Subject: New 22 kW wall charger

Hello,

We run car parks for offices and blocks of flats, and we need our own wall-mounted AC charging station for electric cars. Drivers bring their own cable, so it needs a Type 2 socket to IEC 62196-2. We expect to take 100,000 a year. It is a middle-priced product: cost counts, but it hangs beside front doors and has to look the part, with no screws in view from the front.

It must deliver 32 A on each of three phases at 230/400 V, outdoors, from −30 to +40 °C, to IP54 and IK10, in overvoltage category III. It must trip at 30 mA AC and 6 mA DC leakage. Drivers start with a card, see the charger's state from a few metres away and can read the energy delivered.

The plug must stay locked while charging and withstand a 250 N tug. Pushing it in can take 80 N. If the power fails, the driver must still get the cable back.

Our posts are drilled for four 4.8 mm screws, 125 mm apart across and 160 mm up. Please stay within 300 mm high, 220 mm wide and 120 mm deep, and under 2 kg, as one person fits it. Supply cables are 8 to 22 mm thick and arrive from above or below. Their conductors go up to 16 mm², or two of 10 mm² where we loop from one station to the next.

Wiring is often done weeks before the electronics are wanted. Later, a faulty unit has to be exchanged without touching the mains wires.

Regards,
Charging Infrastructure Purchasing

**Design reasoning**

**What the brief turns into**

- Power: √3 × 400 V × 32 A = 22 kW, through five poles with earth.
- Tug: I point the socket 45° down, so 250 N splits into 177 N away from the wall and 177 N down it.
- Water: the electronics need a real seal. The wiring is done on site, where a long gasket is easily spoiled.
- Service: the mains wires must end on something that stays on the wall.

**Three layers on the wall**

| Choice | Taken | Alternative | Why it loses |
|---|---|---|---|
| Layout | Wired backplate, sealed plug-in module, cover | One box | An exchange means unwiring the mains, and the electrician opens the sealed space |
| Docking | Module slides 12 mm down under hooks | Straight push toward the wall | Latches would have to hold the 177 N outward pull; sliding, hooks hold it and the downward pull seats the module |
| Socket | 45° down | Straight out | Rain blows in and drains poorly |
| | | Straight down | The driver plugs in blind |
| Sealing | Module sealed at the factory, wiring bay drained | Gasket round the whole cover | Its quality depends on each installer |

Behind the module the wiring takes the first 27 mm of depth, the module's shell reaches 102.5 mm and the cover 106 mm. The 120 mm limit has room for this split.

**Wires that stay, pins that leave**

Each terminal is a 23 mm length of 11.1 × 17.5 mm brass bar. Its 8.5 mm bore takes two 10 mm² conductors of about 4.1 mm each, side by side. An M8 × 1 screw with a ball nose clamps them. Terminals sit at 17.5 mm pitch, which leaves 6.4 mm between faces; the contacts above them keep at least 5.5 mm. A 4 kV impulse asks for 3 mm.

A receptacle of 0.8 mm beryllium copper stands on each terminal. Its jaws are 4.8 mm apart and the module's pin is 6 mm, so each leg springs 0.6 mm. As a plain cantilever 18.5 mm long that gives 3 × 125,000 × 0.43 × 0.6 / 18.5³ ≈ 15 N, and more on earth, whose pin sits nearer the root. The earth receptacle stands 2.5 mm higher and makes first.

Current density at 32 A:
- receptacle, two legs of 10 × 0.8 mm: 2.0 A/mm²
- pin tail, 4 mm across: 32 / 12.6 = 2.5 A/mm²
- fingers of the socket's power contact, about 11.4 mm² at the spring's groove: 2.8 A/mm²

A housing with keyholes covers the terminals, so pins can pass but a finger cannot.

**Where the tug goes**

The lock's 4 mm bolt reaches about 4.6 mm into the well; in shear it sees 250 / 12.6 = 20 MPa. The socket's flange lies behind the front shell, so a tug presses it against the shell instead of pulling on its screws. Pushing in is backed by two ribs in the rear shell.

Ten lugs hold the module. The socket's axis, carried back to the wall, crosses their plane at a height of 85 mm, close to the lowest pair at 81 mm. If that pair took all of the 177 N, it would be about 90 N a lug. With a 2.7 mm lever on a root of about 10 × 3 mm, bending stays under 20 MPa, where PC yields near 60. The hooks' closed lower ends take the downward part. A sprung catch stops the module from sliding up again.

**Keeping rain out of the module**

The shells close on a 3 mm foam ring in a 2 mm groove, squeezed by 33%. The socket's gasket is 3 mm foam held to 1.9 mm by collars, 37%. Both are cut from the same sheet. O-rings on the five dock pins, seven socket contacts and the bolt are squeezed by 20 to 24%, so the module stays closed while the cap is open. A membrane evens the pressure. In the wiring bay water drains through slots, and a gabled hood on the module's back leads drips round the terminal housing.

**The face**

The cover hangs on two teeth, swings down over the socket, snaps over two barbs and takes one M3 screw from below. The tail of the rubber socket cap is both hinge and flap, and it hides that screw. Glossy panels are separate mouldings, so the cover can have its own surface. Windows in them let air out of the vented sides, and a 10 mm web across each hides a screw. A light strip of 59 × 2 mm shows the state. The energy display sits in the module's left flank and is read through the left window.

**Materials and processes at 100,000 a year**

| Pieces | Material | Process | What it asks |
|---|---|---|---|
| Cover, panels, light guide | PC | Injection moulding | Even walls, 2.5 mm in the cover; panel gates on a hidden tab |
| Backplate, shells | PC V0 | Injection moulding | Draft, windows under the hooks |
| Socket, retainer | PA6-GF30 V0 | Injection moulding | Drafted bores, cored bosses |
| Terminal housing, saddles | PBT-GF30 V0 | Injection moulding | Open-and-shut shapes |
| Cap | EPDM | Compression moulding | Undercuts small enough to strip |
| Seal, gasket | EPDM foam | Steel-rule die | Webs of about 3 mm |
| Terminals | Brass, tinned | Sawn, milled, drilled, tapped | Stock bar section |
| Receptacles | Beryllium copper, silvered | Progressive die | Bends of twice the thickness |
| Dock pins | Copper, silvered | Cold heading | No undercut |
| Terminal screws | Steel, zinc-plated | Cold heading, rolled thread | No undercut |
| Socket contacts | CuCr1Zr; phosphor bronze for pilots | Turning, slitting or milling | Stock drills and saws |
| Contact springs, touch spring | Stainless steel | Multi-slide; coiling | Short straight ends; closed ends |
| Boards | FR4 | Etching, placing, soldering | Wide gaps in heavy copper |

PC is chosen for the cover because it stays tough in the cold and lets radio through. The flame-retardant grades sit beside live parts.

Bought: plug lock, current transformers, leakage sensor for 30 mA AC and 6 mA DC, thermistors, display, NFC aerials and settings tag, grommets, blind plugs, membrane, O-rings, threaded insert, spring washers and the other screws.

**Order of assembly**

1. Add springs and O-rings to the contacts, crimp these on their leads, slide them into the socket, then fit retainer, probes, lock and gasket.
2. Solder pins and sensors to the power board, then the socket's power leads; its thin leads plug in.
3. Lay O-rings, seal, board and socket in the rear shell. Fit the front shell with light guide, display and control board, and screw the module shut.
4. Trap the terminals on the backplate under their housing; add grommets and blind plugs.
5. Weld the panels into the cover.
6. On site: mount, wire, clamp the cables under the saddles, dock the module, hang and screw the cover, button the cap over the screw.

**Check against the brief**

- Size: met, 256 × 193 × 107 mm including the cap's finger lip.
- Mass: met, about 1.5 kg.
- Post holes: met, 125 × 160 mm, 5.5 mm across.
- Supply cables: met from above, through three 25 mm entries; missed for a loop from below. From below there is only one entry, so a loop needs its second cable at the top; the cap's flap crosses this entry and has to be trimmed. The backplate's foot needs a second entry, with cover and flap opened for both and the cover's barbs moved outward; the room behind the module has to be worked out.
- Conductors: met, 16 mm² or two of 10 mm².
- Type 2 socket: drawn to the standard; gauge to be tested.
- 32 A to +40 °C: missed at the hot end. I estimate 35 to 45 K of warming inside, so thermistors lower the current on hot days. The heat must be cut at its source, with thicker copper and relays of lower contact resistance on the power board; how far has to be worked out, then tested at 32 A and +40 °C.
- Down to −30 °C: to be tested, above all on the cover, the seals and the lock.
- Overvoltage category III: clearances met at the terminals; boards and impulse to be tested.
- Leakage trips: to be tested.
- 250 N tug: to be tested. The weak spot is the front shell round the socket, where I estimate up to 35 MPa; a lasting pull of that size could make it creep.
- 80 N push: to be tested. At 45° it also lifts the module with 57 N, less its weight; whether the catch's 1.6 mm tongue holds this has to be worked out; if it doesn't, the catch must be strengthened.
- Cable back in a power cut: to be tested. A capacitor bank draws the bolt back. There is no hand release if that fails, so I must work out the bank's charge in the cold and at the end of its life, and add a release if it falls short.
- IP54: to be tested on the module, missed in the wiring bay. Lifting a plug in the socket may open the seam by 0.8 mm, and the seal follows for 1 mm when new. Foam takes a set, so its follow with age must be worked out; if that is under 0.8 mm, the shells' flanges must be stiffened. The wiring bay relies on drainage alone. Its slots are 2.4 mm wide and IP5X admits no 1 mm wire, so the terminal housing needs its own seals, round the wires in front of their mouths and against both the backplate and the docked module. The last must stand the module's 12 mm slide, and all have to be tested after wiring as on site.
- IK10: to be tested.
- Card start and visible state: provided; range to be tested.
- Energy reading: met, but only from the left and at a slant.
- No screws in view from the front: met, seen straight on. Behind each panel's window about 2 mm of one shell screw's head would show, so a 10 mm web crosses the window and covers the 5.5 mm head with at least 1.2 mm to spare. It costs about an eighth of the opening and ends 1 mm below the display itself, across the rim of its lens. From more than about 9° above or 4° below, part of the head can still be seen past the web, so these screws are blackened; I still have to ask the buyer whether that is enough.
- Wiring weeks ahead: met with the supply off, as the backplate carries the terminals and their housing on its own; missed in a live loop. The hood that leads drips round them comes only with the module. In a loop the terminals may be live by then, so a screwed-on blank lid must come with the backplate, with the same hood and closing the terminal housing's seal as the module does. Its shape has to be worked out together with that seal.
- Exchange without touching mains wires: met, with the supply isolated and the cover off.
- Cost: not costed.

The model below doesn't have four changes yet: the second entry at the foot, the cooler power board, the terminal housing's seals and the blank lid. I won't release it without all four.

design.py (build123d, millimetres) builds the pieces and their assembly, and ends with product, the parts list, where each made piece names the folder of its shop programs. Its other words: bodies: what moves as one, the first standing still; joins: how the copies of a body hold; joints: a tree, each at 0 in the pose drawn; after: joints that move first; holds_by: the pair that keeps a setting, or hand, or load; order: each copy with the way it comes from, and how far; show: about six seconds of the product at work; stands: false if it is held, hung or bolted down; mounted: what a wall, door or bench holds; limbs: a latch, tab or flap that bends as part of its piece; yearly: how many are made in a year; spec: the ratings, loads, sizes and flows of such a product; turn: leaves its place by turning; tools: tool points with their payload; harnesses: wires and cables with their ends, holds and runs, cut to length. Part 1 of 2:

FILE: design.py
"""Wall-mounted 22 kW AC vehicle charger: wired backplate, plug-in module with a Type 2 socket, cover."""
from functools import cache
from math import cos, radians, sin, sqrt, tan

from build123d import *


# Pieces are drawn with X across, Y up and Z out of the wall. Corners are (x, y, radius).
ON_WALL = Rot(90, 0, 0)
HEIGHT, WIDTH, DEPTH = 256, 193, 106
WALL, GAP, DRAFT, DEEP_DRAFT, RIB_DRAFT = 2.5, 0.3, 1, 1.5, 0.6
SHUT_OFF = 3  # lean of the faces on which a mould's halves meet
PILOT_29, CLEAR_29, PILOT_35, CLEAR_35 = 2.3, 3.2, 2.8, 3.8  # holes for tapping screws 2.9 and 3.5

# Cover
CREASE_TOP, CREASE_FOOT = Vector(62.5, HEIGHT, DEPTH), Vector(17.5, 49, DEPTH)
FACET_SLOPE = 35
FACET = Plane(CREASE_TOP, z_dir=Vector(1, 0, -tan(radians(FACET_SLOPE))).cross(CREASE_TOP - CREASE_FOOT))
OUTLINE = [(64, -15, 0), (WIDTH / 2, 65, 55), (WIDTH / 2, 246.5, 19), (CREASE_TOP.X, HEIGHT, 0)]
VEE_APEX, VEE_ANGLE, KEEL_R, CHEEK_R, BROW_R, SKIRT_Z = -6, 32.5, 46, 39, 11, 6
SKIRT_END = [(48, SKIRT_Z, 0), (76, SKIRT_Z, 0), (76, 51, 0), (60, 45, 25)]  # in (y, z)
PANEL = [(23.5, 45, 7), (89, 76.5, 9), (89, 240, 8), (67, 247, 4)]
RECESS, LEDGE, PANEL_SINK = 1.4, 2, 0.1
GATE_Y, GATE_W, GATE_DROP = 183, 9, 3.6
GATE_AT = FACET.offset(-RECESS).intersect(Axis((PANEL[1][0] - GAP, GATE_Y, 0), (0, 0, 1)))
DOWN_FACET = Vector(1, 0, 0).rotate(Axis.Y, FACET_SLOPE)
WINDOW = [(77, 60, 0), (95, 60, 0), (95, 163.5, 0), (77, 157.5, 4)]
WEB_Y, WEB_W = 119, 10  # across the window, hides a shell screw and stays below the display
LIGHT_Y, LIGHT_L, LIGHT_W, TOUCH_Y, DIMPLE_D = 155.5, 59, 2, 194, 2.6
LIP_W, LIP_Z, TOOTH_X, TOOTH_W, TOOTH_Z = 110, 95, 35, 14, 100
LOCK_SCREW_Y, LOCK_SCREW_Z, STUD_X, STUD_Z, STUD_D = 3.9, 40.5, 12, 53, 4
SNAP_X, SNAP_W, SNAP_Z, SNAP_H = 28.5, 5, 10, 5
BARB = [(6, -1.4), (2.4, 0.7), (2.4, 2), (6, 6)]  # above the keel's line and SNAP_Z; it stands 0.7 into the skirt

# Cap
CAP_R, CAP_FLAT, CAP_TAPER, TAIL_R, TAIL_Z, HINGE_Z = 30, 21.5, 15, 41, 7, 60
CAP_FACE = [(40, 106), (21, 93), (-0.3, 54)]  # arc in (y, z)
CAP_SEAL, GRIP_REACH, GRIP_GAP = 0.7, 1.5, 2.3
TAIL = [(20, -1, 0), (24.6, 11.5, 0)]

# Backplate
FOOT_H, FLOOR, DECK, FLARE, RIM = 3, 5.5, 27, 8, WALL + GAP
BAY_X, BAY_TOP, BAY_FOOT, TAB_Z = 71, 240, 9.5, 45
WALL_HOLES = [(x, y) for x in (-62.5, 62.5) for y in (50, 210)]  # 125 x 160
VENT_PITCH = 24.5
RIB_Y = [88 + k * VENT_PITCH for k in range(5)]
VENT = [(85.3, 2.8), (89, 2), (89, 17), (85.3, 13.5)]  # above each rib
VENT_MOUTH = [(82.7, 3.2), (89.2, 1.8), (89.2, 19.2), (82.7, 13)]
LUG_Y = [y - 7 for y in RIB_Y]
LUG_X, LUG_L, LUG_T, DOCK_STROKE, STRIKE_Y, STRIKE_L, FIN_Z = 76, 10, 3, 12, 201.5, 4.5, 40.5
PADLOCK_X, PADLOCK_Y, PADLOCK_Z, PADLOCK_D = -59.5, 231.5, 34, 5.2  # for a 4 shackle on a padlock 56 tall
CATCH_X, CATCH_W, CATCH_ROOT, CATCH_TIP, CATCH_T, CATCH_H, BUTTON_H = 77, 8, 188, 208, 1.6, 2.2, 12
ENTRY_D, ENTRY_Z, ENTRY_PITCH = 25, 19.5, 34  # cables of 8 to 22
CABLE_NOTCH = [(16, 0, 0), (15, ENTRY_Z + 14, 12)]  # in the cover's keel
SADDLE_Y, LOWER_SADDLE_Y, SADDLE_Z, SADDLE_T, SADDLE_R, SADDLE_RISE, BED_Z = 229, 56, 18.5, 4, 11, 4, 7
TAG, TAG_Z, MIDDLE_FOOT = (-42, 62), 25, (0, 106)

# Poles; the earth terminal stands higher and makes first
POLES, POLE_PITCH, PIN_Y, EARTH_LEAD = ["PE", "N", "L1", "L2", "L3"], 17.5, 154, 2.5
PINS = [((k - 2) * POLE_PITCH, PIN_Y) for k in range(5)]
PIN_D, PIN_L, COLLAR_D, COLLAR_T, PIN_TAIL_D, PIN_TAIL_L = 6, 23, 10, 1.8, 4, 3.5
TERMINAL_W, TERMINAL_L, TERMINAL_H = 11.112, 23, 17.462  # bar 7/16 x 11/16 inch
WIRE_D, WIRE_Z, WIRE_DEPTH = 8.5, 6.75, 12.5
CLAMP_Y, CLAMP_D, CLAMP_PITCH, CLAMP_L, CLAMP_KEY, CLAMP_DEPTH = 7, 8, 1, 10.5, 4, 12
DOME_ANGLE, THREAD_START, KEY_DEPTH = 60, 3, 4
CLIP_Y, CLIP_Z, CLIP_PLAY, CLIP_HOLE_DEPTH = 22, 10, 0.1, 6.5
CLIP_T, CLIP_W, CLIP_R, CLIP_SEAT, CLIP_HOLE = 0.8, 10, 1.6, 18.5, 3.2
CLIP = [(5.5, 0.4), (2.8, 15.8), (2.8, 21.5), (4.5, 24.5)]  # middle line of a leg; the jaws stand 4.8 apart
TERMINALS = [(x, y - CLIP_SEAT - CLIP_Y + EARTH_LEAD * (pole == "PE")) for pole, (x, y) in zip(POLES, PINS)]
HOUSING_Y, HOUSING_L, HOUSING_H = PIN_Y - 12, 67, 21
HOUSING_SCREWS = [(-49, HOUSING_Y), (49, HOUSING_Y)]

# Module
SHELL, SHELL_INSET, BACK, SEAM, FLANGE, FLANGE_T = 2.2, 3.5, DECK + 0.2, 49, 3, 2.5
ROOF = DEPTH - SHELL_INSET - SHELL
MODULE_X, MODULE_TOP = 72, 212
MODULE = [(0, 1.4, 43), (MODULE_X, 57.5, 8), (MODULE_X, MODULE_TOP, 8)]
SHELL_SCREWS = [(s * x, y) for s in (-1, 1) for x, y in ((51, 35.5), (76.5, 118), (48, 216.5))]
TUNNEL_X, TUNNEL_Z, HOOD = 24, 34, [(47.6, 100, 0), (47.6, 178.5, 4), (0, 186, 0)]
SEAL_W, SEAL_H, GROOVE_W, GROOVE_H = 3, 3, 3.2, 2
BOARD_T, POWER_Z, CONTROL_Z = 1.6, 34, 90
POWER_TOP, CONTROL_TOP = POWER_Z + BOARD_T, CONTROL_Z + BOARD_T
POWER_BOARD, CONTROL_BOARD = [(67, 68, 4), (67, 207, 4)], [(30, 90, 3), (52, 204, 3)]
POWER_SCREWS = [(x, y) for x in (-62, 62) for y in (73, 202)]
CONTROL_SCREWS = [(-20, 112), (20, 112), (-40, 198), (40, 198)]
SENSOR_Z, LEAKAGE_AT, SPRUE_PIP, BREATHER = 51, (0, 95), (0, 90), (24, 132)
TRANSFORMERS = {"L1": (-9, 124.5), "L2": (9, 124.5), "L3": (27, 124.5)}
WIRE_PADS = {"PE": (-31, 164), "N": (-38, 175), "L1": (-24, 176), "L2": (24, 176), "L3": (38, 174)}
POWER_PLUGS = {"link": (-54, 75), "aerial": (-37, 73), "probe 1": (-28, 73), "probe 2": (24, 73), "pilots": (30, 82), "lock": (34, 92)}
CONTROL_PLUGS = {"link": (-29, 126), "display": (-16, 146)}
AERIAL, AERIALS = 25, [Pos(*TAG, BACK + SHELL), Pos(0, 100, ROOF) * Rot(0, 180, 0)]  # over the settings tag, and behind the front
DISPLAY = Pos(-MODULE_X, 140, SEAM) * Rot(0, DEEP_DRAFT, 0) * Pos(0, 0, 18) * Rot(0, -90, 0)  # read at a slant through the left window

# Type 2 female, IEC 62196-2, drawn with Z out of its mouth and the flat up
SOCKET = Pos(0, 27, 88) * Rot(45, 0, 0)
WELL_R, WELL_FLAT, WELL_DEPTH, TUBE_END = 25.9, 18.9, 35.5, 8
POWER_WAYS = {"PE": (0, 0), "N": (16, 0), "L1": (-16, 0), "L2": (-8, -13.9), "L3": (8, -13.9)}
PILOT_WAYS = {"CP": (8, 11.2), "PP": (-8, 11.2)}  # looking into the mouth: PP CP / L1 PE N / L2 L3
WAYS = POWER_WAYS | PILOT_WAYS
POWER_SLEEVE = dict(length=25.5, tube=13.8, pin=6, mouth=5.7, body=7.6, seal=7, tail=5.5, wire=3.5, tail_l=10)
EARTH_SLEEVE = POWER_SLEEVE | dict(length=POWER_SLEEVE["length"] + EARTH_LEAD)  # earth makes first, the pilots last
PILOT_SLEEVE = dict(length=23, tube=9.3, pin=3, mouth=2.8, body=5.2, seal=4, tail=2.2, wire=1, tail_l=8)
SLEEVES = {way: EARTH_SLEEVE if way == "PE" else POWER_SLEEVE if way in POLES else PILOT_SLEEVE for way in WAYS}
SLEEVE_LEAD, SLEEVE_BAND, SLEEVE_FLOOR, RELIEF_D, SLIT_W, SLIT_L, FORK_GAP, FORK_WINDOW = 0.4, 4.5, 5.5, 6.2, 0.6, 18.5, 1.8, 3.4
CORD, GLAND_Z, GLAND_W, GLAND_DEPTH, LAND_L, LAND_H = 1.5, 2.2, 2, 1.15, 4.4, 1  # O-rings on sleeves and bolt
GLAND_LEAD, GLAND_ANGLE, GLAND_R = 1.2, 20, 0.3  # lead-in of ISO 3601-2
BAND_D, BAND_T, BAND_W, BAND_ARC, BAND_LEG, BAND_DROP = 7.2, 0.3, 3, 320, 0.6, 2.4  # back-up spring round the fingers
PROBES, PROBE_D, PROBE_L = [(-13, -7.5), (13, -7.5)], 3, 6  # each between two live sleeves
BARREL, SOCKET_L, NOSE, GASKET_T, EAR_X, EAR_T = 2.4, WELL_DEPTH + WALL, 14, 3, 34.2, 2
STOP_D, STOP_H, STOP_HOLE = 5.4, 1.9, 10.5  # collars that take the screws' force and leave the foam squeezed by 37%
SOCKET_FLANGE = NOSE + SHELL + STOP_H
SOCKET_EARS, LOCK_EARS = [(-EAR_X, 0), (EAR_X, 0)], [(-14, 24.2), (14, 24.2)]
LOCK_SEAT, LOCK_L, BOLT_Z, BOLT_D, BOLT_STROKE = 30, 11, 24, 4, 5
BOLT_GLAND = Pos(0, WELL_FLAT + BARREL + GLAND_W / 2, -BOLT_Z) * Rot(90, 0, 0)

UP = (Align.CENTER, Align.CENTER, Align.MIN)
DOWN = (Align.CENTER, Align.CENTER, Align.MAX)
CUT = Mode.SUBTRACT


def front(z):
    return Plane.XY.offset(z)


def rear(z):
    """A sketch plane that looks at the wall."""
    return Plane((0, 0, z), x_dir=(-1, 0, 0), z_dir=(0, 0, -1))


def both(half):
    return half + [(-x, y, r) for x, y, r in reversed(half) if x]


def rounded(corners, inset=0):
    with BuildSketch() as outline:
        Polygon(*[c[:2] for c in corners], align=None)
        for x, y, r in corners:
            if r:
                fillet(outline.vertices().sort_by_distance((x, y))[0], r)
        if inset:
            offset(amount=-inset, kind=Kind.INTERSECTION)
    return outline.sketch


def post(points, d, z0, z1, mode=Mode.ADD):
    """Drafted bosses or cored holes, d across at z0 and narrowing toward z1."""
    with Locations(*[Pos(x, y, z0) * Rot(180 * (z1 < z0), 0, 0) for x, y in points]):
        Cone(d / 2, d / 2 - abs(z1 - z0) * tan(radians(RIB_DRAFT)), abs(z1 - z0), align=UP, mode=mode)


def bore(points, d, z0, z1):
    with Locations(*[(x, y, (z0 + z1) / 2) for x, y in points]):
        Cylinder(d / 2, abs(z1 - z0), mode=CUT)


def pad(x0, x1, y0, y1, z0, z1, mode=Mode.ADD, pair=False, taper=DRAFT, r=0):
    """A drafted rib or pocket that narrows from z0 toward z1, with edges of radius r; a pair has its mirror image on the left."""
    base = Plane(((x0 + x1) / 2, (y0 + y1) / 2, z0), x_dir=(1, 0, 0), z_dir=(0, 0, z1 - z0))
    block = Solid.extrude_taper(Face.make_rect(x1 - x0, y1 - y0, base), (0, 0, z1 - z0), taper)
    if r:
        block = block.fillet(r, block.edges().sort_by(Axis(base.origin, base.z_dir))[4:])
    add([block, block.mirror(Plane.YZ)] if pair else block, mode=mode)


def square_edges(part):
    """The edges at which the skin turns by more than 60 degrees."""
    normals = {}
    for face in part.faces():
        for edge in face.edges():
            normals.setdefault(edge, []).append(face.normal_at(edge @ 0.5))
    return part.edges().filter_by(lambda edge: normals[edge][0].get_angle(normals[edge][-1]) > 60)


def rows(heights):
    return Locations(*[(0, y) for y in heights])


def vee(x):
    return VEE_APEX + abs(x) * tan(radians(VEE_ANGLE))


def dee(more):
    """The outline of the Type 2 well, larger all round by so much."""
    with BuildSketch() as outline:
        Circle(WELL_R + more)
        split(bisect_by=Plane.XZ.offset(-WELL_FLAT - more))
    return outline.sketch


@cache
def shield(inset):
    """All that lies so far under the cover's face: front, facets, cheeks, keel and nose."""
    nose = (SOCKET * Pos(0, 0, -inset)).position
    rise = nose.Z - nose.Y
    with BuildPart() as body:
        with BuildSketch():
            add(rounded([(0, VEE_APEX, KEEL_R), (120, vee(120), 0), (120, 285, 0), (-40, 285, 0), (-40, vee(40), 0)], inset))
        extrude(amount=200, taper=DEEP_DRAFT)
        split(bisect_by=FACET.offset(-inset), keep=Keep.BOTTOM)
        fillet(body.faces().filter_by(FACET)[0].edges().sort_by(Axis.Y)[:3], CHEEK_R - inset)
        with BuildSketch(Plane.YZ):
            add(rounded([(-rise, 0, 0), (290, 0, 0), (290, DEPTH - inset, 0), (DEPTH - inset - rise, DEPTH - inset, BROW_R - inset)]))
        extrude(amount=125, mode=Mode.INTERSECT)
        mirror(about=Plane.YZ)
    return body.part


@cache
def flared(inset):
    """Top, shoulders and sides, which draw in toward the wall."""
    knee = (DEPTH - DECK - 1) * tan(radians(DRAFT))
    with BuildPart() as body:
        for z, more in ((0, knee + FLARE), (DECK + 1, knee), (DEPTH + 1, 0)):
            with BuildSketch(front(z)):
                add(rounded(both(OUTLINE), inset + more))
        loft(ruled=True)
    return body.part


@cache
def panel_layer(inset, top, bottom):
    """The right panel's outline between two depths under its facet."""
    with BuildPart() as layer:
        with BuildSketch():
            add(rounded(PANEL, inset))
        extrude(amount=DEPTH + 10)
        split(bisect_by=FACET.offset(-top), keep=Keep.BOTTOM)
        split(bisect_by=FACET.offset(-bottom))
    return layer.part


def gate_tab(more, reach):
    """A tab behind the right panel's rim, larger all round by so much, which takes the gate clear of the cover"""
    side, drop = Vector(0, FACET.z_dir.Z, -FACET.z_dir.Y).normalized(), Vector(0, 0, -GATE_DROP - more)
    wide, narrow = side * (GATE_W / 2 + more), side * (GATE_W / 2 + more - 0.5)
    section = Face(Wire.make_polygon([GATE_AT + corner for corner in (wide, -wide, drop - narrow, drop + narrow)]))
    return Solid.extrude(section.translate(-WALL * DOWN_FACET), (WALL + reach) * DOWN_FACET)


def make_cover():
    with BuildPart() as cover:
        add(shield(0))
        add(shield(WALL), mode=CUT)
        pad(-LIP_W / 2, LIP_W / 2, HEIGHT - WALL - 0.1, HEIGHT + 1, DEPTH - 1, LIP_Z)  # hanging lip
        add(flared(0), mode=Mode.INTERSECT)
        split(bisect_by=front(SKIRT_Z))
        with BuildSketch(Plane.YZ):  # the skirt's ends finish in a land
            add(rounded(SKIRT_END))
        extrude(amount=WIDTH / 2, both=True, mode=CUT)
        with Locations((-TOOTH_X, HEIGHT, TOOTH_Z - 0.2), (TOOTH_X, HEIGHT, TOOTH_Z - 0.2)):
            Box(TOOTH_W + 1, 8, DEPTH - WALL - TOOTH_Z + 0.2, align=UP, mode=CUT)
        for seat in (panel_layer(0, -1, RECESS), panel_layer(LEDGE, -1, WALL + 1), gate_tab(GAP, GAP / DOWN_FACET.X)):
            add([seat, seat.mirror(Plane.YZ)], mode=CUT)
        with BuildSketch(front(DEPTH)):
            with Locations((0, LIGHT_Y)):
                SlotOverall(LIGHT_L + 0.8, LIGHT_W + 0.4, rotation=90)
        extrude(amount=-WALL, taper=-15, mode=CUT)  # leads the light guide in
        with Locations((0, TOUCH_Y, DEPTH + 0.5)):
            Sphere(DIMPLE_D / 2, mode=CUT)
        with BuildSketch(Plane(SOCKET).offset(2)):  # the opening clears the socket as the cover swings on
            add(dee(BARREL + 0.6))
        extrude(amount=-10, mode=CUT)
        extrude(SOCKET * dee(BARREL + 0.7), amount=8, dir=(0, 0, -1), mode=CUT)
        with BuildSketch(Plane.XZ):  # cable notch, holes for the cap's studs and windows for the barbs
            add(rounded(both(CABLE_NOTCH)))
            with Locations((-STUD_X, STUD_Z), (STUD_X, STUD_Z)):
                Circle(STUD_D / 2)
            with Locations((-SNAP_X, SNAP_Z), (SNAP_X, SNAP_Z)):
                Rectangle(SNAP_W + 2, SNAP_H, align=(Align.CENTER, Align.MIN))
        extrude(amount=-20, mode=CUT)
        with Locations(Pos(0, LOCK_SCREW_Y - 1, LOCK_SCREW_Z) * Rot(90, 0, 0)):
            CounterBoreHole(1.7, 3.2, 1, 5)
    return cover.part


@cache
def make_right_panel():
    with BuildPart() as panel:
        add(panel_layer(GAP, PANEL_SINK, RECESS))
        add(panel_layer(LEDGE + 0.2, RECESS, WALL))
        add(gate_tab(0, 0))
        with BuildSketch():
            add(rounded(WINDOW))
            add(rounded(PANEL, LEDGE), mode=Mode.INTERSECT)
            with Locations((0, WEB_Y)):
                Rectangle(WIDTH, WEB_W, mode=CUT)
        extrude(amount=DEPTH, mode=CUT)
    return panel.part


def make_left_panel():
    with BuildPart() as panel:
        add(make_right_panel().mirror(Plane.YZ))
    return panel.part


@cache
def under_cap_face(inset):
    with BuildPart() as body:
        with BuildSketch(Plane.YZ):
            face = Edge.make_three_point_arc(*CAP_FACE)
            with Locations(face.arc_center):
                Circle(face.radius - inset)
            with Locations((inset - 5, 0)):
                Rectangle(60, CAP_FACE[-1][1], align=Align.MIN)
        extrude(amount=40, both=True)
    return SOCKET.inverse() * body.part


@cache
def cap_hollow():
    with BuildPart() as hollow:
        with BuildSketch(front(-5)):
            add(dee(-1.6))
        extrude(amount=15, taper=2)
        add(under_cap_face(3), mode=Mode.INTERSECT)
    return hollow.part


def make_socket_cap():
    """Drawn on the socket's mouth: domed lid, sealing lip, and a tail that is hinge and screw flap."""
    keel_y = VEE_APEX + KEEL_R / cos(radians(VEE_ANGLE))
    stud_y = keel_y - sqrt((KEEL_R - STUD_Z * tan(radians(DEEP_DRAFT))) ** 2 - STUD_X ** 2)
    with BuildPart() as tail:
        with BuildSketch(front(TAIL_Z)):
            add(rounded(both(TAIL)))
            with Locations((0, TAIL_R)):
                Circle(TAIL_R, mode=Mode.INTERSECT)
        extrude(amount=DEPTH)
        add(shield(0), mode=CUT)
        bore([(0, TAIL_R)], 2 * (TAIL_R - 1.8), HINGE_Z - 3, HINGE_Z)  # thinned to bend
        with Locations(Pos(0, LOCK_SCREW_Y, LOCK_SCREW_Z) * Rot(90, 0, 0)):
            Cylinder(3.5, 3.8, mode=CUT)
        with Locations(*[Pos(x, stud_y, STUD_Z) * Rot(-90, 0, 0) for x in (-STUD_X, STUD_X)]):
            with Locations((0, 0, -1)):
                Cylinder(STUD_D / 2, 5, align=UP)
            with Locations((0, 0, WALL + 0.7)):
                Cone(STUD_D / 2 + 0.8, STUD_D / 2 - 0.6, 2, align=UP)
    with BuildPart() as cap:
        with BuildSketch():
            Circle(CAP_R)
            split(bisect_by=Plane.XZ.offset(-CAP_FLAT))
        extrude(amount=12, taper=CAP_TAPER)
        add(SOCKET.inverse() * tail.part)
        add(under_cap_face(0), mode=Mode.INTERSECT)
        with BuildSketch(Plane.XZ.offset(-CAP_FLAT - GRIP_REACH)):  # finger lip
            with BuildLine():
                Polyline((-19, 1.5), (-19, 0), (19, 0), (19, 1.5))
                ThreePointArc((19, 1.5), (0, 3.8), (-19, 1.5))
            make_face()
        extrude(amount=GRIP_REACH + 1.5)
        with BuildSketch(Plane.XZ.offset(-WELL_FLAT - CAP_SEAL - 0.1)):  # room for a fingertip under it
            Ellipse(14, GRIP_GAP)
        extrude(amount=-5, mode=CUT)
        with BuildSketch(rear(0)):  # lip, squeezed in the Type 2 well
            add(dee(CAP_SEAL))
        extrude(amount=4, taper=3)
        add(cap_hollow(), mode=CUT)
    return cap.part


@cache
def tub(inset):
    """The backplate's outside (inset 0) or its room (inset WALL), before the rim is cut to the cover."""
    foot_x = (BAY_FOOT - VEE_APEX - 5.3) / tan(radians(VEE_ANGLE))
    with BuildPart() as body:
        with BuildSketch(rear(DEPTH)):
            add(rounded(both([(foot_x, BAY_FOOT, 0), (115, vee(115) + 5.3, 0), (115, 280, 0)]), inset - (DEPTH - ENTRY_Z) * tan(radians(DRAFT))))
        extrude(amount=DEPTH - FOOT_H - inset, taper=DRAFT)
        add(flared(RIM + inset), mode=Mode.INTERSECT)
        if not inset:  # the lower grommet keeps its flat seat
            fillet(body.edges().group_by(Axis.Z)[0].sort_by(Axis.Y)[1:], 1.5 * WALL)
        pad(-52 - inset, 52 + inset, BAY_TOP - inset - ENTRY_Z * tan(radians(DRAFT)), 270, 0, 39 + inset, CUT, r=WALL / 2 + inset)  # recess for the entries
        with rows(RIB_Y[:1] if inset else [*RIB_Y, RIB_Y[-1] + VENT_PITCH]):  # ribbed pockets behind the side decks
            pad(BAY_X - 0.4 - inset, 110, 0.8 - VENT_PITCH - inset, inset - 0.8 + len(RIB_Y) * VENT_PITCH * bool(inset), 0, DECK - WALL + inset, CUT, pair=True, r=WALL / 2)
        post([TAG], 23 + 2 * inset, 0, TAG_Z - WALL + inset, CUT)  # pedestal for the tag
        fillet(body.edges(Select.LAST).filter_by(GeomType.CIRCLE).sort_by(Axis.Z)[-1], WALL / 2)
        if inset:
            fillet(square_edges(body.part).filter_by_position(Axis.Z, 0, DEPTH / 2), WALL / 2)
            pad(PADLOCK_X - 4.5, PADLOCK_X, PADLOCK_Y - 7, PADLOCK_Y + 10, FOOT_H, PADLOCK_Z + 9.5, CUT)  # padlock staple
    return body.part


def rim_steps(mode):
    """The lower wall steps down for the module."""
    pad(-40, 40, -40, 70, DEPTH, TAB_Z, mode, taper=SHUT_OFF)
    pad(15, 85, -40, 70, DEPTH, DECK, mode, pair=True, taper=SHUT_OFF)


def hook_room(mode):
    """The room under the ten hooks, cored from behind."""
    with rows(LUG_Y):
        pad(BAY_X + 0.4, LUG_X + 0.7, -LUG_L / 2 - 0.3, LUG_L / 2 - 0.6, DECK - WALL - 1, BACK + LUG_T + 0.2, mode, pair=True, taper=SHUT_OFF)


def staple_slot(mode):
    pad(PADLOCK_X - 6, PADLOCK_X + 1.5, PADLOCK_Y - 4.2, PADLOCK_Y + 4.2, 0, PADLOCK_Z + PADLOCK_D / 2, mode, taper=SHUT_OFF)


def catch_relief(mode):
    pad(CATCH_X - CATCH_W / 2 - 0.6, CATCH_X + CATCH_W / 2 + 0.6, CATCH_ROOT + 0.3, CATCH_TIP + 0.6, DECK - WALL - 1, DECK - CATCH_T, mode, taper=SHUT_OFF)


def make_backplate():
    """Only its vents and their ribs are seen."""
    with BuildPart() as vents:
        for z, corners in ((DECK - WALL - 1, VENT), (DECK - WALL, VENT), (DECK, VENT_MOUTH), (DECK + 0.8, VENT_MOUTH)):
            with BuildSketch(front(z)):
                Polygon(*corners, align=None)
        loft(ruled=True)
        mirror(about=Plane.YZ)
    with BuildPart() as barbs:  # the cover's skirt snaps over them
        with BuildSketch(Plane.YZ.offset(SNAP_X)):
            with Locations((vee(SNAP_X), SNAP_Z)):
                Polygon(*BARB, align=None)
        extrude(amount=SNAP_W / 2 / cos(radians(VEE_ANGLE)), dir=(1, tan(radians(VEE_ANGLE)), 0), both=True)
        mirror(about=Plane.YZ)
    tooth = STRIKE_Y + STRIKE_L / 2 + GAP
    with BuildPart() as plate:
        add(tub(0))
        add(tub(WALL), mode=CUT)
        add(shield(RIM), mode=Mode.INTERSECT)
        rim_steps(CUT)
        add(barbs.part)
        pad(TOOTH_X - TOOTH_W / 2, TOOTH_X + TOOTH_W / 2, HEIGHT - RIM - 1, HEIGHT - 0.8, DEPTH - RIM, TOOTH_Z, pair=True)
        with rows(RIB_Y):
            add(vents.part, mode=CUT)
            pad(LUG_X + 1, 91, -0.4, 1.2, DECK, DECK + 5, pair=True)
        with rows(LUG_Y):  # hooks, closed below; their fins keep the pins from the contacts unless the lugs go under
            pad(MODULE_X + 0.2, LUG_X + 3.5, -LUG_L / 2 - 2, LUG_L / 2 - 1.5, DECK, BACK + LUG_T + 3, pair=True)
            pad(MODULE_X + 0.6, LUG_X + 1, LUG_L / 2 - 3.8, LUG_L / 2 - 1.8, BACK + LUG_T + 3, FIN_Z, pair=True)
        hook_room(CUT)
        with BuildSketch(front(DECK)):  # sprung catch, whose tooth stands above the module's strike
            with Locations((CATCH_X, CATCH_ROOT)):
                Rectangle(CATCH_W + 2.4, CATCH_TIP - CATCH_ROOT + 1.1, align=(Align.CENTER, Align.MIN))
                Rectangle(CATCH_W, CATCH_TIP - CATCH_ROOT, align=(Align.CENTER, Align.MIN), mode=CUT)
        extrude(amount=-1.5 * WALL, mode=CUT)
        catch_relief(CUT)
        staple_slot(CUT)
        with BuildSketch(Plane.YZ.offset(CATCH_X - CATCH_W / 2)):
            Polygon((tooth, DECK), (CATCH_TIP, DECK), (tooth + 0.8, DECK + CATCH_H), (tooth, DECK + CATCH_H), align=None)
        extrude(amount=CATCH_W - 2)
        pad(CATCH_X + 1, CATCH_X + CATCH_W / 2, tooth - 1, CATCH_TIP, DECK, DECK + BUTTON_H)  # release button
        with BuildSketch(front(FLOOR)):  # drain grilles
            with Locations(*[(s * x, vee(x) + 17) for s in (-1, 1) for x in range(24, 54, 6)]):
                SlotOverall(12, 2.4, rotation=90)
        extrude(amount=-WALL, mode=CUT)
        pad(12.5, 14.1, 22, 48, FLOOR, FLOOR + 6, pair=True)  # cable channel
        post(WALL_HOLES, 11, FOOT_H + 1, 0)
        post(WALL_HOLES, 5.6, 0, FLOOR, CUT)
        post([MIDDLE_FOOT], 4.5, FOOT_H, 0)
        bore(HOUSING_SCREWS, CLEAR_29, FOOT_H, FLOOR)
        with Locations(*TERMINALS):  # nests
            pad(-TERMINAL_W / 2 - 1.6, TERMINAL_W / 2 + 1.6, -1.6, TERMINAL_L + 1.6, FLOOR, FLOOR + 2.5)
            pad(-TERMINAL_W / 2 - 0.2, TERMINAL_W / 2 + 0.2, -0.25, TERMINAL_L + 0.25, FLOOR + 2.5, FLOOR, CUT)
        for count, y in ((4, SADDLE_Y), (2, LOWER_SADDLE_Y)):  # cable beds and saddle bosses
            bosses = [((k - (count - 1) / 2) * ENTRY_PITCH, y) for k in range(count)]
            with rows((y - 2, y + 2)):
                pad(bosses[0][0], bosses[-1][0], -0.9, 0.9, FLOOR, BED_Z)
            post(bosses, 7.6, FLOOR, SADDLE_Z)
            post(bosses, 7.6, FOOT_H, 0)
            post(bosses, PILOT_35 + 0.1, SADDLE_Z, 0, CUT)
        with Locations(Pos(0, BAY_FOOT + 1, LOCK_SCREW_Z) * Rot(90, 0, 0)):  # boss for the cover screw's insert
            post([(0, 0)], 8, 0, BAY_FOOT + 1 - LOCK_SCREW_Y - WALL)
            bore([(0, 0)], 4, -4, 6)
        with Locations(*ENTRIES):
            Cylinder(ENTRY_D / 2, 7, mode=CUT)
    return plate.part


ENTRIES = [*(Pos(k * ENTRY_PITCH, BAY_TOP, ENTRY_Z) * Rot(-90, 0, 0) for k in (-1, 1, 0)), Pos(0, BAY_FOOT, ENTRY_Z) * Rot(90, 0, 0)]


@cache
def housing_room():
    with BuildPart() as room:
        with BuildSketch():
            with Locations((0, HOUSING_Y)), GridLocations(POLE_PITCH, 0, len(POLES), 1):
                RectangleRounded(POLE_PITCH - 2, HOUSING_L - 4, 1.5)
        extrude(amount=HOUSING_H - SHELL, taper=RIB_DRAFT)
        fillet(room.edges().group_by(Axis.Z)[-1], SHELL / 2)
        with BuildSketch(rear(HOUSING_H - SHELL)):  # ribs that take the screw's torque
            with Locations(*[(-x, y + TERMINAL_L / 2) for x, y in TERMINALS]), GridLocations(TERMINAL_W + 2.8, 18.4, 2, 2):
                Rectangle(2.5, 3.2)
        extrude(amount=HOUSING_H - SHELL - 2.8, taper=RIB_DRAFT, mode=CUT)
        for x, y in TERMINALS:
            post([(x, y + CLAMP_Y)], CLAMP_D + 3.4, HOUSING_H - SHELL, TERMINAL_H + 0.1, CUT)
            post([(x, y + CLAMP_Y)], CLAMP_D + 0.8, TERMINAL_H, HOUSING_H - SHELL)
            with BuildSketch(Plane.XZ.offset(HOUSING_L / 2 + 1 - HOUSING_Y)):  # wire mouth
                with Locations((x, 0)):
                    add(rounded(both([(4.7, 0, 0), (4.1, WIRE_Z + 4.5, 4)])))
            extrude(amount=-4)
        split(bisect_by=Plane((0, HOUSING_Y - HOUSING_L / 2 - 0.9, 0), z_dir=(0, 1, -tan(radians(SHUT_OFF)))))
    return room.part


def make_terminal_housing():
    with BuildPart() as housing:
        with BuildSketch():
            with Locations((0, HOUSING_Y)):
                RectangleRounded(5 * POLE_PITCH + 3, HOUSING_L + 0.6, 4)
        extrude(amount=HOUSING_H, taper=DRAFT)
        fillet(housing.edges().group_by(Axis.Z)[-1], 1.5 * SHELL)
        with BuildSketch():
            with Locations((0, HOUSING_Y)):
                SlotCenterToCenter(2 * HOUSING_SCREWS[1][0], 6.4)
        extrude(amount=8, taper=DRAFT)
        add(housing_room(), mode=CUT)
        bore(HOUSING_SCREWS, PILOT_29, 0, 8)
        post([(x, y + CLAMP_Y) for x, y in TERMINALS], CLAMP_KEY + 1.3, HOUSING_H, TERMINAL_H, CUT)  # pass the key, not the screw or a finger
        with Locations((0, HOUSING_Y)), GridLocations(POLE_PITCH, 0, 4, 1):  # gutters break a film of water between poles
            pad(-1.5, 1.5, -HOUSING_L, HOUSING_L, HOUSING_H, HOUSING_H - 1, CUT)
        with BuildSketch(front(HOUSING_H)):  # keyholes
            with Locations(*PINS):
                SlotCenterPoint((0, DOCK_STROKE / 2), (0, 0), PIN_D + 0.8)
                with Locations((0, DOCK_STROKE)):
                    Circle(PIN_D / 2 + 1.2)
        extrude(amount=-SHELL, mode=CUT)
    return housing.part


def drill(d, depth):
    """A drilled hole with its point, down from the present place."""
    Cylinder(d / 2, depth, align=DOWN, mode=CUT)
    with Locations((0, 0, -depth)):
        Cone(0, d / 2, 0.3 * d, align=DOWN, mode=CUT)


def groove(d, width, z):
    with BuildSketch(Plane.XZ) as section:
        with Locations((d, z)):
            Rectangle(d, width)
    revolve(section.sketch, Axis.Z, mode=CUT)


def make_terminal():
    """For one conductor of 1.5 to 16 mm2, or two of 10"""
    with BuildPart() as terminal:
        Box(TERMINAL_W, TERMINAL_L, TERMINAL_H, align=(Align.CENTER, Align.MIN, Align.MIN))
        with Locations(Pos(0, 0, WIRE_Z) * Rot(90, 0, 0)):
            drill(WIRE_D, WIRE_DEPTH)
        with Locations((0, CLAMP_Y, TERMINAL_H)):  # M8 x 1, open into the wire's bore
            drill(CLAMP_D - CLAMP_PITCH, CLAMP_DEPTH)
            Hole(CLAMP_D / 2, CLAMP_DEPTH - 1.5)
        with Locations(Pos(0, CLIP_Y, CLIP_Z) * Rot(-90, 0, 0)):  # M3, in a groove that squares the receptacle
            Box(TERMINAL_W, CLIP_W + CLIP_PLAY, TERMINAL_L - CLIP_Y, align=UP, mode=CUT)
            drill(2.5, CLIP_HOLE_DEPTH)
            Hole(1.5, CLIP_HOLE_DEPTH - 1)
    return terminal.part


def dome(angle):
    """A point (r, z) of the terminal screw's nose, so many degrees from its tip."""
    return CLAMP_D / 2 * sin(radians(angle)), CLAMP_D / 2 * (1 - cos(radians(angle)))


def make_terminal_screw():
    """Its ball nose fills the wire's bore and reaches the floor, so that no strand escapes"""
    with BuildPart() as screw:
        with BuildSketch(Plane.XZ):
            with BuildLine():
                ThreePointArc(dome(0), dome(DOME_ANGLE / 2), dome(DOME_ANGLE))
                Polyline(dome(DOME_ANGLE), (CLAMP_D / 2, THREAD_START), (CLAMP_D / 2, CLAMP_L), (0, CLAMP_L), dome(0))
            make_face()
        revolve(axis=Axis.Z)
        with BuildSketch(front(CLAMP_L)):
            RegularPolygon(CLAMP_KEY / 2, 6, major_radius=False)
        extrude(amount=-KEY_DEPTH, mode=CUT)
    return screw.part


def make_receptacle():
    with BuildPart() as clip:
        with BuildSketch():
            with BuildLine():
                FilletPolyline(*[(-x, y) for x, y in reversed(CLIP)], *CLIP, radius=CLIP_R + CLIP_T / 2)
            trace(line_width=CLIP_T)
        extrude(amount=CLIP_W / 2, both=True)
        with Locations(Rot(90, 0, 0)):
            Hole(CLIP_HOLE / 2, 2)
    return clip.part


def make_cable_saddle():
    """Turned over for cables under 16"""
    with BuildPart() as saddle:
        with BuildSketch(Plane.XZ):
            Rectangle(50, 2 * SADDLE_T)
            with Locations((0, SADDLE_RISE - SADDLE_R)):
                Circle(SADDLE_R + SADDLE_T)
                Circle(SADDLE_R, mode=CUT)
        extrude(amount=6, both=True)
        with BuildSketch():
            RectangleRounded(ENTRY_PITCH + 9, 9, 3)
        extrude(amount=10, taper=DRAFT, mode=Mode.INTERSECT)
        post([(-ENTRY_PITCH / 2, 0), (ENTRY_PITCH / 2, 0)], CLEAR_35 + 0.1, SADDLE_T, 0, CUT)
    return saddle.part


def module_band(width):
    """A band along the middle of the seam."""
    middle = (SHELL - FLANGE) / 2
    return rounded(both(MODULE), middle - width / 2) - rounded(both(MODULE), middle + width / 2)


def seam_flange():
    with BuildSketch() as outline:
        add(rounded(both(MODULE), -FLANGE))
        with Locations(*SHELL_SCREWS):
            Circle(3.4)
        for amount in (4, -4):  # blends the ears into the flange
            offset(amount=amount)
    return outline.sketch


def flange_root(shell, z):
    return shell.faces().filter_by(Plane.XY).filter_by_position(Axis.Z, z - 0.1, z + 0.1)[0].inner_wires().edges()


def off_seam(edges):
    return edges.filter_by(lambda edge: all(abs(end.Z - SEAM) > 0.1 for end in edge.vertices()))


@cache
def rear_body(inset):
    with BuildPart() as body:
        with BuildSketch(rear(SEAM)):
            add(rounded(both(MODULE), inset))
        extrude(amount=SEAM - BACK - inset, taper=DEEP_DRAFT)
        split(bisect_by=Plane((0, 27, BACK), z_dir=(0, 1, 1)).offset(inset))  # clears the cables
        split(bisect_by=Plane((0, MODULE_TOP - 12, BACK), z_dir=(0, -0.4, 1)).offset(inset))
        fillet(off_seam(body.edges()), 1.5 * SHELL - inset)
        pad(-TUNNEL_X - inset, TUNNEL_X + inset, 0, LOWER_SADDLE_Y + 6 + inset, BACK - 1, TUNNEL_Z + inset, CUT, r=SHELL / 2 + inset)
        if inset:
            fillet(off_seam(square_edges(body.part)), SHELL / 2)
    return body.part


def make_rear_shell():
    floor, seat = BACK + SHELL, POWER_Z - COLLAR_T
    notch = (SOCKET * Pos(0, -22.5, -SOCKET_L - WALL)).position
    root = Plane.YZ.offset(MODULE_X - 4.5)
    with BuildPart() as lugs:  # their ramps draw the module under the hooks
        with BuildSketch(root):
            with Locations(*[(y - LUG_L / 2, BACK) for y in LUG_Y]):
                Polygon((0, 0), (LUG_L, 0), (LUG_L, LUG_T), (3, LUG_T), (0, LUG_T - 1.3), align=None)
        extrude(amount=LUG_X - root.origin.X, taper=RIB_DRAFT)
    with BuildPart() as shell:
        add(rear_body(0))
        with BuildSketch(rear(SEAM)):
            add(seam_flange())
        extrude(amount=FLANGE_T + 1, taper=DRAFT)
        fillet(flange_root(shell, SEAM - FLANGE_T - 1), SHELL / 2)
        post(SHELL_SCREWS, 6.4, SEAM, SEAM - 8)
        add([lugs.part, lugs.part.mirror(Plane.YZ)])
        with BuildSketch(root):  # strike
            with Locations((STRIKE_Y, BACK + LUG_T / 2)):
                Rectangle(STRIKE_L, LUG_T)
        extrude(amount=CATCH_X + 0.4 - root.origin.X, taper=RIB_DRAFT)
        pad(PADLOCK_X + 0.2, PADLOCK_X + 3.6, MODULE_TOP - 4, PADLOCK_Y + 5.2, SEAM, BACK + 1.2)  # padlock prong
        with Locations(Pos(PADLOCK_X + 2, PADLOCK_Y, PADLOCK_Z) * Rot(0, 90, 0)):
            Cylinder(PADLOCK_D / 2, 6, mode=CUT)
        with BuildSketch(front(BACK)):  # gabled hood that leads water round the terminal housing
            add(rounded(both(HOOD)))
            add(rounded(both(HOOD), 1.4), mode=CUT)
            split(bisect_by=Plane.XZ.offset(HOUSING_L / 2 - HOUSING_Y), keep=Keep.BOTTOM)
        extrude(amount=-3, taper=DRAFT)
        post(POWER_SCREWS, 6.4, floor, BACK - 3)
        post([SPRUE_PIP], 4.3, BACK, BACK - 3)
        add(rear_body(SHELL), mode=CUT)
        with BuildSketch(front(SEAM)):
            add(module_band(GROOVE_W))
        extrude(amount=-GROOVE_H, mode=CUT)
        bore(SHELL_SCREWS, PILOT_29, SEAM - 8, SEAM)
        post(POWER_SCREWS, 6.4, floor, POWER_Z)
        bore(POWER_SCREWS, PILOT_29, BACK - 1.7, POWER_Z)
        post(PINS, 12, floor, seat)
        bore(PINS, PIN_D + 2.4, seat - 2.1, seat)  # O-ring glands
        post(PINS, PIN_D + 0.3, seat, BACK, CUT)
        for x in (-18, 18):  # cradle that takes the push of the plug
            pad(x - 1.1, x + 1.1, notch.Y - 4, notch.Y + 7, TUNNEL_Z + SHELL, notch.Z + 5)
            with Locations(Pos(x, notch.Y, notch.Z) * Rot(45, 0, 0)):
                Box(4, 12, 8, align=(Align.CENTER, Align.MIN, Align.MIN), mode=CUT)
            with Locations((x, notch.Y - 4, notch.Z + 2.5)):
                Box(4, 4, 4, align=UP, mode=CUT)
    return shell.part


def make_shell_seal():
    """Soft closed-cell EPDM, ASTM D1056 2A1, which follows the shells as they flex between their screws"""
    with BuildPart() as seal:
        with BuildSketch():
            add(module_band(SEAL_W))
        extrude(amount=SEAL_H)
    return seal.part


@cache
def front_body(inset):
    with BuildPart() as body:
        with BuildSketch(front(SEAM)):
            add(rounded(both(MODULE), inset))
        extrude(amount=DEPTH - SEAM, taper=DEEP_DRAFT)
        split(bisect_by=Plane(SOCKET).offset(-NOSE - inset), keep=Keep.BOTTOM)
        add(shield(SHELL_INSET + inset), mode=Mode.INTERSECT)
        fillet(off_seam(body.edges()), 1.5 * SHELL - inset)
    return body.part


def nose_openings():
    with BuildSketch() as openings:
        add(dee(BARREL + 0.2))
        with Locations(*SOCKET_EARS):
            RectangleRounded(CLEAR_35, CLEAR_35, 0.7)
    return openings.sketch


def make_front_shell():
    with BuildPart() as shell:
        add(front_body(0))
        with BuildSketch(front(SEAM)):
            add(seam_flange())
        extrude(amount=FLANGE_T, taper=DRAFT)
        fillet(flange_root(shell, SEAM + FLANGE_T), SHELL / 2)
        add(front_body(SHELL), mode=CUT)
        bore(SHELL_SCREWS, CLEAR_29, SEAM, SEAM + FLANGE_T)
        post(CONTROL_SCREWS, 6.2, ROOF, CONTROL_TOP)
        post(CONTROL_SCREWS, PILOT_29, CONTROL_TOP, ROOF, CUT)
        post([(0, TOUCH_Y)], 6.6, ROOF, ROOF - 2)  # seat of the touch spring
        bore([(0, TOUCH_Y)], 4, ROOF - 2, ROOF)
        bore([BREATHER], 4, ROOF, ROOF + SHELL)
        with BuildSketch(front(ROOF)):
            with Locations((0, LIGHT_Y)):
                SlotOverall(LIGHT_L + 0.3, LIGHT_W + 0.3, rotation=90)
        extrude(amount=SHELL, mode=CUT)
        with BuildSketch(Plane(SOCKET).offset(-NOSE - SHELL)):
            add(nose_openings())
        extrude(amount=SHELL, mode=CUT)
        with Locations(DISPLAY):
            Box(9.3, 30.3, 2 * SHELL + 1, mode=CUT)
    return shell.part


def make_light_guide():
    with BuildPart() as guide:
        with BuildSketch(rear(0)):  # flange and lower blade
            RectangleRounded(LIGHT_W + 6, LIGHT_L + 6, 2)
        extrude(amount=2, taper=DRAFT)
        for plane, height in ((front(0), DEPTH - ROOF - 0.1), (rear(0), ROOF - CONTROL_TOP - 2)):
            with BuildSketch(plane):
                SlotOverall(LIGHT_L, LIGHT_W + 0.1, rotation=90)
            extrude(amount=height, taper=RIB_DRAFT)
    return guide.part


def socket_flange():
    with BuildSketch() as outline:
        add(dee(BARREL + 3.2))
        RectangleRounded(2 * EAR_X + 11.6, 11.6, 5)
    return outline.sketch


@cache
def socket_well():
    """Type 2 female: the well less its seven tubes."""
    with BuildPart() as well:
        with BuildSketch(rear(0)):
            add(dee(WELL_DEPTH * tan(radians(RIB_DRAFT)) - 0.05))
        extrude(amount=WELL_DEPTH, taper=RIB_DRAFT)
        for ways, sleeve in ((POWER_WAYS, POWER_SLEEVE), (PILOT_WAYS, PILOT_SLEEVE)):
            post(ways.values(), sleeve["tube"] + 0.3, -WELL_DEPTH, -TUBE_END, CUT)
    return well.part


def sleeve_bore(seal, length, **_):
    """Drafted, with a rounded lead-in whose mouth is wider than the free O-ring."""
    r, deep = seal / 2 + GLAND_DEPTH, length + 0.1
    mouth, throat = (r + GLAND_LEAD * tan(radians(GLAND_ANGLE)), 0), (r, GLAND_LEAD)
    with BuildPart() as room:
        with BuildSketch(Plane.XZ):
            add(rounded([(0, -1, 0), (r + 1, -1, 0), (r + 1, 0, 0), (*mouth, GLAND_R), (*throat, 1),
                         (r - (deep - GLAND_LEAD) * tan(radians(RIB_DRAFT)), deep, 0), (0, deep, 0)]))
        revolve(axis=Axis.Z)
    return room.part


def make_socket():
    behind = -SOCKET_FLANGE - EAR_T
    with BuildPart() as socket:
        for plane, length in ((front(-SOCKET_FLANGE), SOCKET_FLANGE), (rear(-SOCKET_FLANGE), SOCKET_L - SOCKET_FLANGE)):
            with BuildSketch(plane):
                add(dee(BARREL))
            extrude(amount=length, taper=RIB_DRAFT)
        chamfer(socket.faces().sort_by(Axis.Z)[-1].edges(), 0.8)  # leads into front shell and cover
        with BuildSketch(rear(-SOCKET_FLANGE)):
            add(socket_flange())
            with Locations(*LOCK_EARS):
                Circle(3.6)
        extrude(amount=EAR_T)
        pad(-EAR_X, EAR_X, -1.3, 1.3, behind, -SOCKET_L)
        post(SOCKET_EARS, 7.4, behind, -SOCKET_L)
        post(SOCKET_EARS, STOP_D, -SOCKET_FLANGE, STOP_H - SOCKET_FLANGE)
        post(LOCK_EARS, 6.8, behind, -LOCK_SEAT)
        pad(-5, 5, WELL_FLAT + 1, WELL_FLAT + BARREL + GLAND_W, behind, 1 - LOCK_SEAT)
        add(socket_well(), mode=CUT)
        for way, sleeve in SLEEVES.items():
            add(Pos(*WAYS[way], -SOCKET_L) * sleeve_bore(**sleeve), mode=CUT)
            bore([WAYS[way]], sleeve["pin"] + 0.6, -SOCKET_L, 0)
        post(SOCKET_EARS, PILOT_35, STOP_H - SOCKET_FLANGE, -SOCKET_FLANGE - STOP_HOLE, CUT)
        post(SOCKET_EARS, PILOT_29, -SOCKET_L, 8 - SOCKET_L, CUT)
        post(LOCK_EARS, PILOT_29, -LOCK_SEAT, behind, CUT)
        with Locations(BOLT_GLAND):
            Cylinder(BOLT_D / 2 + GLAND_DEPTH, GLAND_W, mode=CUT)
            Cylinder(BOLT_D / 2 + 0.2, 8, mode=CUT)
    return socket.part


def make_socket_gasket():
    """From the same sheet as the shell seal"""
    with BuildPart() as gasket:
        with BuildSketch():
            add(socket_flange())
            add(dee(BARREL), mode=CUT)
        extrude(amount=GASKET_T)
        bore(SOCKET_EARS, STOP_D, 0, GASKET_T)
    return gasket.part


def make_sleeve_retainer():
    with BuildPart() as retainer:
        with BuildSketch(rear(0)):
            add(dee(BARREL - 0.2))
            RectangleRounded(2 * EAR_X + 9, 9, 3)
        extrude(amount=WALL, taper=DRAFT)
        post(PROBES, PROBE_D + 5, -WALL, -WALL - 2.5)
        for way, sleeve in SLEEVES.items():
            post([WAYS[way]], sleeve["tail"] + 3.6, -WALL, -WALL - 3)  # creepage collars
            post([WAYS[way]], sleeve["tail"] + 0.5, -WALL - 3, 0, CUT)
        bore(PROBES, PROBE_D + 0.1, -WALL - 3, -1.2)
        bore(SOCKET_EARS, CLEAR_29, -WALL, 0)
    return retainer.part


def contact_sleeve(length, pin, mouth, body, seal, tail, wire, tail_l, **_):
    """Crimp barrel, solid land with an O-ring, and fingers that pinch the Type 2 pin at the mouth only"""
    with BuildPart() as sleeve:
        Cylinder(body / 2, length, align=UP)
        Cylinder(seal / 2 + LAND_H, LAND_L, align=UP)
        Cylinder(tail / 2, tail_l, align=DOWN)
        groove(seal, GLAND_W, GLAND_Z)
        with Locations(Pos(0, 0, -tail_l) * Rot(180, 0, 0)):
            drill(wire, tail_l - 2)
        with Locations((0, 0, length)):
            drill(mouth, length - SLEEVE_FLOOR if pin == PIN_D else SLEEVE_BAND)
            CounterSinkHole(mouth / 2, mouth / 2 + SLEEVE_LEAD, 1, 90)
        if pin == PIN_D:  # four fingers under a spring
            groove(BAND_D, BAND_W + 0.2, length - BAND_DROP)
            with Locations((0, 0, length - SLEEVE_BAND)):
                Cone(RELIEF_D / 2, mouth / 2, 1, align=UP, mode=CUT)
            bore([(0, 0)], RELIEF_D, SLEEVE_FLOOR + 1, length - SLEEVE_BAND)
            with Locations((0, 0, length)), PolarLocations(0, 2, angular_range=180):
                Box(2 * body, SLIT_W, SLIT_L, align=DOWN, mode=CUT)
        else:  # a fork
            with BuildSketch(Plane.YZ):
                SlotArc(Edge.make_line((0, SLEEVE_FLOOR + 1), (0, length - SLEEVE_BAND)), FORK_WINDOW)
                with Locations((0, length)):
                    Rectangle(FORK_GAP, 2 * SLEEVE_BAND)
            extrude(amount=body, both=True, mode=CUT)
    return sleeve.part


def make_earth_sleeve():
    return contact_sleeve(**EARTH_SLEEVE)


def make_power_sleeve():
    return contact_sleeve(**POWER_SLEEVE)


def make_pilot_sleeve():
    return contact_sleeve(**PILOT_SLEEVE)


def make_sleeve_spring():
    """A split band, curled tighter than it sits"""
    with BuildPart() as spring:
        with BuildSketch():
            with BuildLine():
                arc = CenterArc((0, 0), (BAND_D + BAND_T) / 2, 0, BAND_ARC)
                PolarLine(arc @ 0, BAND_LEG, direction=-(arc % 0))
                PolarLine(arc @ 1, BAND_LEG, direction=arc % 1)
            trace(line_width=BAND_T)
        extrude(amount=BAND_W / 2, both=True)
    return spring.part


PIN_PROFILE = [(0, -PIN_L), (PIN_D / 2 - 0.6, -PIN_L), (PIN_D / 2, 1.2 - PIN_L), (PIN_D / 2, -COLLAR_T), (COLLAR_D / 2, -COLLAR_T),
               (COLLAR_D / 2, 0), (PIN_TAIL_D / 2, 0), (PIN_TAIL_D / 2, PIN_TAIL_L), (0, PIN_TAIL_L)]


def turned(profile):
    with BuildPart() as part:
        with BuildSketch(Plane.XZ):
            Polygon(*profile, align=None)
        revolve(axis=Axis.Z)
    return part.part


def make_power_pin():
    return turned(PIN_PROFILE)


def bare_board(outline, *holes):
    with BuildPart() as board:
        with BuildSketch():
            add(rounded(both(outline)))
        extrude(amount=BOARD_T)
        for points, d in holes:
            bore(points, d, 0, BOARD_T)
    return board.part


def make_power_board():
    return bare_board(POWER_BOARD, (POWER_SCREWS, CLEAR_29), (PINS, PIN_TAIL_D + 0.2), (WIRE_PADS.values(), 4.4))


def make_control_board():
    return bare_board(CONTROL_BOARD, (CONTROL_SCREWS, CLEAR_29))


def ring(outer, inner, height):
    return turned([(inner / 2, 0), (outer / 2, 0), (outer / 2, height), (inner / 2, height)])


SPRING_D, SPRING_WIRE = 8, 0.5


def make_touch_spring():
    return ring(SPRING_D, SPRING_D - 2 * SPRING_WIRE, ROOF - CONTROL_TOP)

def make_grommet(steps):
    """For a 25 hole: a stepped cone that is cut to the cable, or with no steps a blind plug."""
    r = ENTRY_D / 2
    outside = [(r - 2 * k, 1.8 + 2.5 * (k + up)) for k in range(steps) for up in (0, 1)]
    inside = [(x - 1.5, z - 1.2) for x, z in reversed(outside)] or [(r - 1.5, 0.6)]
    top = 1.8 + 2.5 * steps
    return turned([(r - 1.5, -WALL - 2), (r - 0.3, -WALL - 2), (r + 1.2, -WALL), (r, -WALL), (r, 0), (r + 2, 0), (r + 2, 1.8),
                   *outside, (0, top), (0, top - 1.2), *inside])


def make_pan_screw(d, length, head, high, point):
    with BuildPart() as screw:
        add(turned([(0, -length), (d / 2 - point / 2, -length), (d / 2, point - length), (d / 2, 0), (head / 2, 0), (head / 2, high), (0, high)]))
        fillet(screw.edges().filter_by(GeomType.CIRCLE).sort_by(Axis.Z)[-1], 0.45 * high)
        with Locations(Pos(0, 0, high), Pos(0, 0, high) * Rot(0, 0, 90)):
            Box(0.5 * head, 0.22 * d, high, mode=CUT)
    return screw.part


def make_tapping_screw(d, length):
    return make_pan_screw(d, length, 1.9 * d, 0.83 * d, 0.8 * d)


def make_socket_screw(profile, key):
    with BuildPart() as screw:
        add(turned(profile))
        with BuildSketch(front(profile[-1][1])):
            RegularPolygon(key / 2, 6, major_radius=False)
        extrude(amount=-0.6 * key, mode=CUT)
    return screw.part


def make_plug_lock():
    base = WELL_FLAT + BARREL
    with BuildPart() as lock:
        with BuildSketch(rear(-LOCK_SEAT)):
            add(rounded(both([(19, base, 0), (19, base + 15, 3)])))
        extrude(amount=LOCK_L)
        with BuildSketch(front(-LOCK_SEAT)):
            add(rounded(both([(9, base + GLAND_W, 0), (9, base + 14, 3)])))
        extrude(amount=9.5)
        bore(LOCK_EARS, CLEAR_29, -LOCK_SEAT - LOCK_L, -LOCK_SEAT)
        with Locations(Pos(0, base, -BOLT_Z) * Rot(90, 0, 0)):
            Hole(BOLT_D / 2 + 0.05, 12)
    return lock.part


def make_ring_sensor(width, window, thick):
    """Stands on the power board; the wires pass its window."""
    high = SENSOR_Z - POWER_TOP
    with BuildPart() as sensor:
        with BuildSketch(Plane.XZ):
            Rectangle(width, high, align=(Align.CENTER, Align.MIN))
            with Locations((0, high)):
                Circle(width / 2)
                Circle(window / 2, mode=CUT)
        extrude(amount=thick / 2, both=True)
    return sensor.part


def make_tag_aerial():
    with BuildPart() as aerial:
        Box(AERIAL, AERIAL, 0.3, align=UP)
        with Locations((0, 2 - AERIAL / 2)):
            Box(5, 4, 2.4, align=UP)
    return aerial.part


def make_energy_display():
    with BuildPart() as display:
        Box(9, 30, 4, align=DOWN)
        Box(13, 34, 1, align=UP)
    return display.part


def at(x, y, z, frame=Location()):
    """A point of the wall's frame, or of a frame in it, in the product's frame."""
    return [round(v, 2) for v in (ON_WALL * frame * Pos(x, y, z)).position]


def copies(piece, points, z, frame=Location(), turn=Location()):
    return [ON_WALL * frame * Pos(x, y, z) * turn * piece for x, y in points]


if __name__ == "__main__":
    OVER, UPRIGHT = Rot(180, 0, 0), Rot(-90, 0, 0)
    case_screw, grommet, blind_plug = make_tapping_screw(2.9, 9.5), make_grommet(4), make_grommet(0)
    pin_ring, power_ring, small_ring = (Torus((d + CORD) / 2, CORD / 2) for d in (PIN_D, POWER_SLEEVE["seal"], PILOT_SLEEVE["seal"]))
    sleeve_spring, SEATS = make_sleeve_spring(), SOCKET * Pos(0, 0, -SOCKET_L)
